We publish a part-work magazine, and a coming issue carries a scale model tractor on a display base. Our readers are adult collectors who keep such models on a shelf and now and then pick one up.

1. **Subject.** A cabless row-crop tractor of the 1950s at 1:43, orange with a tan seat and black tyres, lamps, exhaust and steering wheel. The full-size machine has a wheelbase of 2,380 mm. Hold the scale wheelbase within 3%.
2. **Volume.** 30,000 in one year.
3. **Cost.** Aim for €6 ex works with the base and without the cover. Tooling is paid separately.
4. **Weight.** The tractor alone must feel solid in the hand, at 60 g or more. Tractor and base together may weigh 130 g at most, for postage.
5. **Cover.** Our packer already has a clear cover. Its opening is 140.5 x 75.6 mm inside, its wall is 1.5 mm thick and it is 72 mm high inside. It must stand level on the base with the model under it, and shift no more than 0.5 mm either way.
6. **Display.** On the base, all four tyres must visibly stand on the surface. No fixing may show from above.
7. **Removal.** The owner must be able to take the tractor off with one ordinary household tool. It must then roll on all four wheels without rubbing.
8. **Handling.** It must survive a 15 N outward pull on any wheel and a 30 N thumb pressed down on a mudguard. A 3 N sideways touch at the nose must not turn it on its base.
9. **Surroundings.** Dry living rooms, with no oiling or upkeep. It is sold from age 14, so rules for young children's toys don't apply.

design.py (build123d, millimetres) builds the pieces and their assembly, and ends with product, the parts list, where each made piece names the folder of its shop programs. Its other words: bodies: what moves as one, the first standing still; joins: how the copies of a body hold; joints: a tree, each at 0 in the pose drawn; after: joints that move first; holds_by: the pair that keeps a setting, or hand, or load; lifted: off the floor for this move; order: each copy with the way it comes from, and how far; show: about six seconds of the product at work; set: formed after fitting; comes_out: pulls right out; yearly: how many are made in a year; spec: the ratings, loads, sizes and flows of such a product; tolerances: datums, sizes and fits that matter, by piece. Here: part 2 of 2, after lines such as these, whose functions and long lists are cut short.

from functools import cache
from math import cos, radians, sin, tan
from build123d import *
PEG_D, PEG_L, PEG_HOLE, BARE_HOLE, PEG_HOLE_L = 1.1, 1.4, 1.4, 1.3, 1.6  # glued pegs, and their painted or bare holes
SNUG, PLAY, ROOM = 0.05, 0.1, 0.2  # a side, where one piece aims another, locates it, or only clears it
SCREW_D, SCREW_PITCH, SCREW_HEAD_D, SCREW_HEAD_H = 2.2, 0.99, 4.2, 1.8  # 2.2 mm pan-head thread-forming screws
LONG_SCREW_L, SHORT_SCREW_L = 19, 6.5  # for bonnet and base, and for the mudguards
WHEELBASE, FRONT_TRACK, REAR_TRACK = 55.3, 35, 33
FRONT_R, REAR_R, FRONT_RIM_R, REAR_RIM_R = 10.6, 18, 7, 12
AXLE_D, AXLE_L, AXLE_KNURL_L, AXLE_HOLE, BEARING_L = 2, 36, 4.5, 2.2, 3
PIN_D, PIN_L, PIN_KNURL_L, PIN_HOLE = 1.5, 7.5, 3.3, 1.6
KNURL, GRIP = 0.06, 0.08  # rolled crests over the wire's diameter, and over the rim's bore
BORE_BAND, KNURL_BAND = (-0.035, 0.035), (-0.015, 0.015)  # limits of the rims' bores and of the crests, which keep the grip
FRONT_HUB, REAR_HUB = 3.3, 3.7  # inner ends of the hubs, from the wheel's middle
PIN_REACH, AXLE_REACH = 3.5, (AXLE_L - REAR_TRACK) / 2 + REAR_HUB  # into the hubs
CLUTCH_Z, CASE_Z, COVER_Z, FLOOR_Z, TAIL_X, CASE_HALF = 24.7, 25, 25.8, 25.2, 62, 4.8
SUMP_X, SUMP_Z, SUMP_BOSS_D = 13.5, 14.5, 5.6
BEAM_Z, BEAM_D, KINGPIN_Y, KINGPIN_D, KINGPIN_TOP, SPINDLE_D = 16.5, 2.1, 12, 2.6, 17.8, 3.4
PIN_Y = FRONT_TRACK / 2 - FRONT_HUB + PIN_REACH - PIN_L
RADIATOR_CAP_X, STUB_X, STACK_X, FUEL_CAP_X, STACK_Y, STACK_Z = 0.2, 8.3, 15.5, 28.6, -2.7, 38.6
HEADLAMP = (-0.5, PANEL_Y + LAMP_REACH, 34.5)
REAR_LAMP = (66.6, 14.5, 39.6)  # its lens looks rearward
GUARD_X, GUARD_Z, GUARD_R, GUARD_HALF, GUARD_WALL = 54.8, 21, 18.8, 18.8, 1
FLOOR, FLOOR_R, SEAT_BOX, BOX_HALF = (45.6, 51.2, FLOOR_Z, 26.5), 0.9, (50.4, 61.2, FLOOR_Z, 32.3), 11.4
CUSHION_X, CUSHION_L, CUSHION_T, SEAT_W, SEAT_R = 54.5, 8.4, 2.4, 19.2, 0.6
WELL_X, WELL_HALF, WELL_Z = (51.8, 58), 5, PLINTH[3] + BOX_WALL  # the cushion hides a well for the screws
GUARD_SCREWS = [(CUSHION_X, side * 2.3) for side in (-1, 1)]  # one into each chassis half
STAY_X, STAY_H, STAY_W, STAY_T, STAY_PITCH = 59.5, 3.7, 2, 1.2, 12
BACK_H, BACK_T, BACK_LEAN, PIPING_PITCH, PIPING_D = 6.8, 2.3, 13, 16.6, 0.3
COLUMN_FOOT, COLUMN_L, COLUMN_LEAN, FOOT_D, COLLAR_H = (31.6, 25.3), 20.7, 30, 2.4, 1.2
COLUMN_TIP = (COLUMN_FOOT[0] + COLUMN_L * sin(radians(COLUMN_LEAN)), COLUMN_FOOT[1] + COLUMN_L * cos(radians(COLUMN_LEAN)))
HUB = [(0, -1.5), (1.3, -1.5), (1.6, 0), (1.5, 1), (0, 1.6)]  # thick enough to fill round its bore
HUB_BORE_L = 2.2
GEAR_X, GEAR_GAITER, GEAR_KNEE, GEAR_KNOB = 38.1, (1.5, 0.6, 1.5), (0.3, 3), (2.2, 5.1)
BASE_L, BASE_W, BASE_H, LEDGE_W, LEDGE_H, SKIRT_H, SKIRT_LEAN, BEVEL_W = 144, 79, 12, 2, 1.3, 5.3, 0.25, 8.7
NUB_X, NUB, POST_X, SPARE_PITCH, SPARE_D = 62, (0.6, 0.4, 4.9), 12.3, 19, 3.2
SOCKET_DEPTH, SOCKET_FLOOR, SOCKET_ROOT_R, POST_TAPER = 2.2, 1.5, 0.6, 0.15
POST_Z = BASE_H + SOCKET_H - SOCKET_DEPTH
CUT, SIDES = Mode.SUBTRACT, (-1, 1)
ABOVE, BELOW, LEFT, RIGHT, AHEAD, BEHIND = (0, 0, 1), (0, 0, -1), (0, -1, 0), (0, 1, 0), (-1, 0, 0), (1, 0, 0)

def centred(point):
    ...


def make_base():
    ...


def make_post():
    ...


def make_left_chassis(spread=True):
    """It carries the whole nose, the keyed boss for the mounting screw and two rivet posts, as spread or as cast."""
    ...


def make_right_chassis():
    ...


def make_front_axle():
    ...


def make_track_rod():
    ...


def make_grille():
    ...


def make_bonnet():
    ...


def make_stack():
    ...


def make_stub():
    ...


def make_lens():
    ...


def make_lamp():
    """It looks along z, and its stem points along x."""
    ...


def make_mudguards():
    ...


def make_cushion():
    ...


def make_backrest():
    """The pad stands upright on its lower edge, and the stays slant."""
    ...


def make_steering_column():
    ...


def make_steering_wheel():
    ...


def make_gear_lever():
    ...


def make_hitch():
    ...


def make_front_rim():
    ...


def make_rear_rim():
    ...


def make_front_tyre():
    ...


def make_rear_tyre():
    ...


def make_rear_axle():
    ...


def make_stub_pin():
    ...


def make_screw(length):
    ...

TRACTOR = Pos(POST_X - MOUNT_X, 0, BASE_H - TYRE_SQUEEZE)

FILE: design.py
if __name__ == "__main__":
    front_wheels = [TRACTOR * Pos(0, side * FRONT_TRACK / 2, FRONT_R) * Rot(-90 * side, 0, 0) for side in SIDES]
    rear_wheels = [TRACTOR * Pos(WHEELBASE, side * REAR_TRACK / 2, REAR_R) * Rot(-90 * side, 0, 0) for side in SIDES]
    lamps = [TRACTOR * Plane((HEADLAMP[0], side * HEADLAMP[1], HEADLAMP[2]), (0, -side, 0), AHEAD).location for side in SIDES]
    lamps += [TRACTOR * Plane((REAR_LAMP[0], side * REAR_LAMP[1], REAR_LAMP[2]), BELOW, BEHIND).location for side in SIDES]
    front_rim, rear_rim, front_tyre, rear_tyre = make_front_rim(), make_rear_rim(), make_front_tyre(), make_rear_tyre()
    pin, lamp, lens, short_screw = make_stub_pin(), make_lamp(), make_lens(), make_screw(SHORT_SCREW_L)
    assembly = Compound(children=[
        Location() * make_base(),  # Base-1
        Pos(POST_X, 0, POST_Z) * make_post(),  # Post-1
        Pos(POST_X, 0, POST_Z - SOCKET_FLOOR) * Rot(180, 0, 0) * make_screw(LONG_SCREW_L),  # Mounting screw-1
        TRACTOR * Pos(SUMP_X, 0, SUMP_Z) * Rot(180, 0, 0) * make_screw(LONG_SCREW_L),  # Bonnet screw-1
        TRACTOR * make_left_chassis(),  # Left chassis-1
        TRACTOR * make_right_chassis(),  # Right chassis-1
        TRACTOR * make_front_axle(),  # Front axle-1
        TRACTOR * make_track_rod(),  # Track rod-1
        TRACTOR * make_hitch(),  # Hitch-1
        TRACTOR * make_bonnet(),  # Bonnet-1
        TRACTOR * make_grille(),  # Grille-1
        TRACTOR * Pos(STACK_X, STACK_Y, STACK_Z) * make_stack(),  # Stack-1
        TRACTOR * Pos(STUB_X, STACK_Y, STACK_Z) * make_stub(),  # Stub-1
        TRACTOR * make_mudguards(),  # Mudguards-1
        *[TRACTOR * Pos(*at, WELL_Z) * short_screw for at in GUARD_SCREWS],  # Mudguard screw
        TRACTOR * Pos(CUSHION_X, 0, SEAT_BOX[3]) * make_cushion(),  # Cushion-1
        TRACTOR * Pos(STAY_X, 0, SEAT_BOX[3] + STAY_H) * Rot(0, BACK_LEAN, 0) * make_backrest(),  # Backrest-1
        TRACTOR * make_steering_column(),  # Steering column-1
        TRACTOR * Pos(centred(COLUMN_TIP)) * Rot(0, COLUMN_LEAN, 0) * Pos(0, 0, -HUB[0][1] - HUB_BORE_L) * make_steering_wheel(),  # Steering wheel-1
        TRACTOR * Pos(GEAR_X, 0, COVER_Z) * make_gear_lever(),  # Gear lever-1
        *[place * lamp for place in lamps],  # Lamp
        *[place * lens for place in lamps],  # Lens
        TRACTOR * Pos(WHEELBASE, 0, REAR_R) * Rot(90, 0, 0) * make_rear_axle(),  # Rear axle-1
        *[place * rear_rim for place in rear_wheels],  # Rear rim
        *[Pos(place.position) * Rot(-90, 0, 0) * rear_tyre for place in rear_wheels],  # Rear tyre
        *[place * Pos(0, 0, PIN_Y - FRONT_TRACK / 2) * pin for place in front_wheels],  # Stub pin
        *[place * front_rim for place in front_wheels],  # Front rim
        *[place * front_tyre for place in front_wheels],  # Front tyre
    ])

ORANGE, TAN, BLACK = "#fa5410 paint", "#b07c14 paint", "black plastic"
MADE = [
    ("zinc", ORANGE, ["Right chassis", "Front axle", "Bonnet", "Mudguards"]),
    ("ABS", ORANGE, ["Grille", "Track rod", "Hitch", "Stub", "Steering column", "Gear lever", "Front rim", "Rear rim"]),
    ("ABS", TAN, ["Cushion", "Backrest"]),
    ("ABS", BLACK, ["Stack", "Steering wheel", "Lamp", "Post"]),
    ("PS", BLACK, ["Base"]),
    ("PS", "clear", ["Lens"]),
    ("TPE", "black rubber", ["Front tyre", "Rear tyre"]),
    ("cold-heading steel C10C", "blackened steel", ["Stub pin", "Rear axle"])]
SCREWS = {"Mounting screw": LONG_SCREW_L, "Bonnet screw": LONG_SCREW_L, "Mudguard screw": SHORT_SCREW_L}
GLUED = {"Left chassis-1": ["Front axle-1", "Hitch-1", "Grille-1", "Gear lever-1", "Steering column-1"],
         "Right chassis-1": ["Gear lever-1", "Steering column-1"],
         "Bonnet-1": ["Grille-1", "Stack-1", "Stub-1", "Steering column-1"],
         "Mudguards-1": ["Cushion-1", "Backrest-1", "Lamp-3", "Lamp-4"],
         "Grille-1": ["Lamp-1", "Lamp-2"], "Front axle-1": ["Track rod-1"], "Steering column-1": ["Steering wheel-1"],
         **{f"Lamp-{n}": [f"Lens-{n}"] for n in (1, 2, 3, 4)}}
# The rims are pressed on knurls; the tyres aren't pressed but stretched over the rims' ribs
PRESSED = [pair for n in (1, 2) for pair in ((f"Stub pin-{n}", f"Front rim-{n}"), (f"Front rim-{n}", f"Front tyre-{n}"),
                                             ("Rear axle-1", f"Rear rim-{n}"), (f"Rear rim-{n}", f"Rear tyre-{n}"))]
HUBS = {"rear wheels": (WHEELBASE, 0, REAR_R), "left front wheel": (0, -KINGPIN_Y, FRONT_R), "right front wheel": (0, KINGPIN_Y, FRONT_R)}
UNDO_TURNS = 6  # they bring the mounting screw out of the chassis


def put(way, travel, *copies):
    return {"put": copies, "from": way, "travel": travel}


def group(name, first, *steps):
    return {"group": name, "steps": [{"put": [first]}, *steps]}


product = {
    "name": "Model tractor, 1:43, on a display base",
    "yearly": 30000,
    "pieces": {**{name: {"folder": name.lower().replace(" ", "_"), "material": material, "finish": finish}
                  for material, finish, names in MADE for name in names},
               "Left chassis": {"folder": "left_chassis", "material": "zinc", "finish": ORANGE, "set": True},
               **{name: {"bought": f"TAPPING {SCREW_D}x{length}", "finish": "blackened steel"} for name, length in SCREWS.items()}},
    "bodies": {"stand": ["Base-1", "Post-1"],  # once the screw is out, the post only sits in its socket
               "frame": [*sorted(set(GLUED).union(*GLUED.values())), "Bonnet screw-1", "Mudguard screw-1", "Mudguard screw-2"],
               "rear wheels": ["Rear axle-1", "Rear rim-1", "Rear rim-2", "Rear tyre-1", "Rear tyre-2"],
               "left front wheel": ["Stub pin-1", "Front rim-1", "Front tyre-1"],
               "right front wheel": ["Stub pin-2", "Front rim-2", "Front tyre-2"],
               "mounting screw": ["Mounting screw-1"]},
    "joins": [["Left chassis-1", "Right chassis-1", "stake"],
              *[[copy, holder, "glue"] for holder, copies in GLUED.items() for copy in copies],
              *[[*pair, "press"] for pair in PRESSED]],
    "tolerances": {
        "Front rim": {"features": [{"at": (0, 0, PIN_REACH / 2 - FRONT_HUB), "size": BORE_BAND}]},
        "Rear rim": {"features": [{"at": (0, 0, AXLE_REACH / 2 - REAR_HUB), "size": BORE_BAND}]},
        "Stub pin": {"features": [{"at": ((PIN_D + KNURL) / 2, 0, PIN_L - PIN_KNURL_L / 2), "size": KNURL_BAND}]},
        "Rear axle": {"features": [{"at": ((AXLE_D + KNURL) / 2, 0, side * (AXLE_L - AXLE_KNURL_L) / 2), "size": KNURL_BAND} for side in SIDES]}},
    "joints": [*[{"name": name, "type": "hinge", "on": "frame", "moves": name, "at": (TRACTOR * Pos(at)).position, "axis": LEFT}
                 for name, at in HUBS.items()],
               {"name": "undo", "type": "screw", "on": "frame", "moves": "mounting screw", "at": (POST_X, 0, BASE_H), "axis": BELOW,
                "pitch": SCREW_PITCH, "range": [0, 360 * UNDO_TURNS], "comes_out": True, "lifted": True},
               {"name": "take off", "type": "slide", "on": "stand", "moves": "frame", "at": (POST_X, 0, BASE_H), "axis": ABOVE,
                "range": [0, UNDO_TURNS * SCREW_PITCH], "after": {"undo": 360 * UNDO_TURNS}, "comes_out": True,
                "holds_by": ["Mounting screw-1", "Base-1"]}],
    "order": [
        *[group(f"{end} wheel {n}", f"{end} rim-{n}", put(way, 10, f"{end} tyre-{n}"))
          for end in ("Front", "Rear") for n, way in ((1, LEFT), (2, RIGHT))],
        *[group(f"Lamp {n}", f"Lamp-{n}", put(way, 3, f"Lens-{n}")) for n, way in enumerate((AHEAD, AHEAD, BEHIND, BEHIND), 1)],
        group("Bonnet", "Bonnet-1", put(ABOVE, 5, "Stack-1", "Stub-1"), put(AHEAD, 8, "Grille-1")),
        {"put": ["Left chassis-1"]},
        put(RIGHT, 30, "Front axle-1", "Hitch-1"),
        put(RIGHT, 20, "Right chassis-1"),
        put(ABOVE, 15, "Mudguards-1", "Gear lever-1"),
        put(ABOVE, 20, "Mudguard screw-1", "Mudguard screw-2"),
        put(ABOVE, 20, "@Bonnet"),
        put(BELOW, 25, "Bonnet screw-1"),
        put(LEFT, 35, "Rear axle-1"),
        put(LEFT, 12, "@Rear wheel 1"),
        put(RIGHT, 12, "@Rear wheel 2"),
        {"put": ["Stub pin-1"], "path": [[0, 9, 0], [0, 0, -10]]},
        {"put": ["Stub pin-2"], "path": [[0, -9, 0], [0, 0, -10]]},
        put(LEFT, 10, "@Front wheel 1"),
        put(RIGHT, 10, "@Front wheel 2"),
        {"put": ["Track rod-1"], "path": [[0, 0, 1.6], [-15, 0, 0]]},
        {"put": ["Steering column-1"], "path": [[PLAY, 0, PEG_L + PLAY], [0, -12, 0]]},
        put((sin(radians(COLUMN_LEAN)), 0, cos(radians(COLUMN_LEAN))), 10, "Steering wheel-1"),
        put(ABOVE, 15, "Cushion-1"),
        put(ABOVE, 15, "Backrest-1"),
        *[put(way, 8, f"@Lamp {n}") for n, way in enumerate((LEFT, RIGHT, ABOVE, ABOVE), 1)],
        group("Stand", "Base-1", put(ABOVE, 5, "Post-1")),
        put(BELOW, 20, "@Stand"),
        put(BELOW, 35, "Mounting screw-1")],
    "show": [{"move": {"undo": 360 * UNDO_TURNS}, "seconds": 0.8}, {"move": {"take off": UNDO_TURNS * SCREW_PITCH}, "seconds": 1.2},
             {"move": {name: round(540 * REAR_R / at[2]) for name, at in HUBS.items()}, "seconds": 4}],
    "spec": {"size": [BASE_L, BASE_W, 65], "grams": 110,
             # A pull on each rim against the tractor held in the hand, a touch at the nose, and a firm thumb on a mudguard
             "loads": [*[{"on": f"{end} rim-1", "newtons": 15, "way": LEFT} for end in ("Front", "Rear")],
                       {"on": "Grille-1", "newtons": 3, "way": LEFT},
                       {"on": "Mudguards-1", "newtons": 30, "way": BELOW,
                        "at": (TRACTOR * Pos(GUARD_X, REAR_TRACK / 2, GUARD_Z + GUARD_R)).position}]},
}
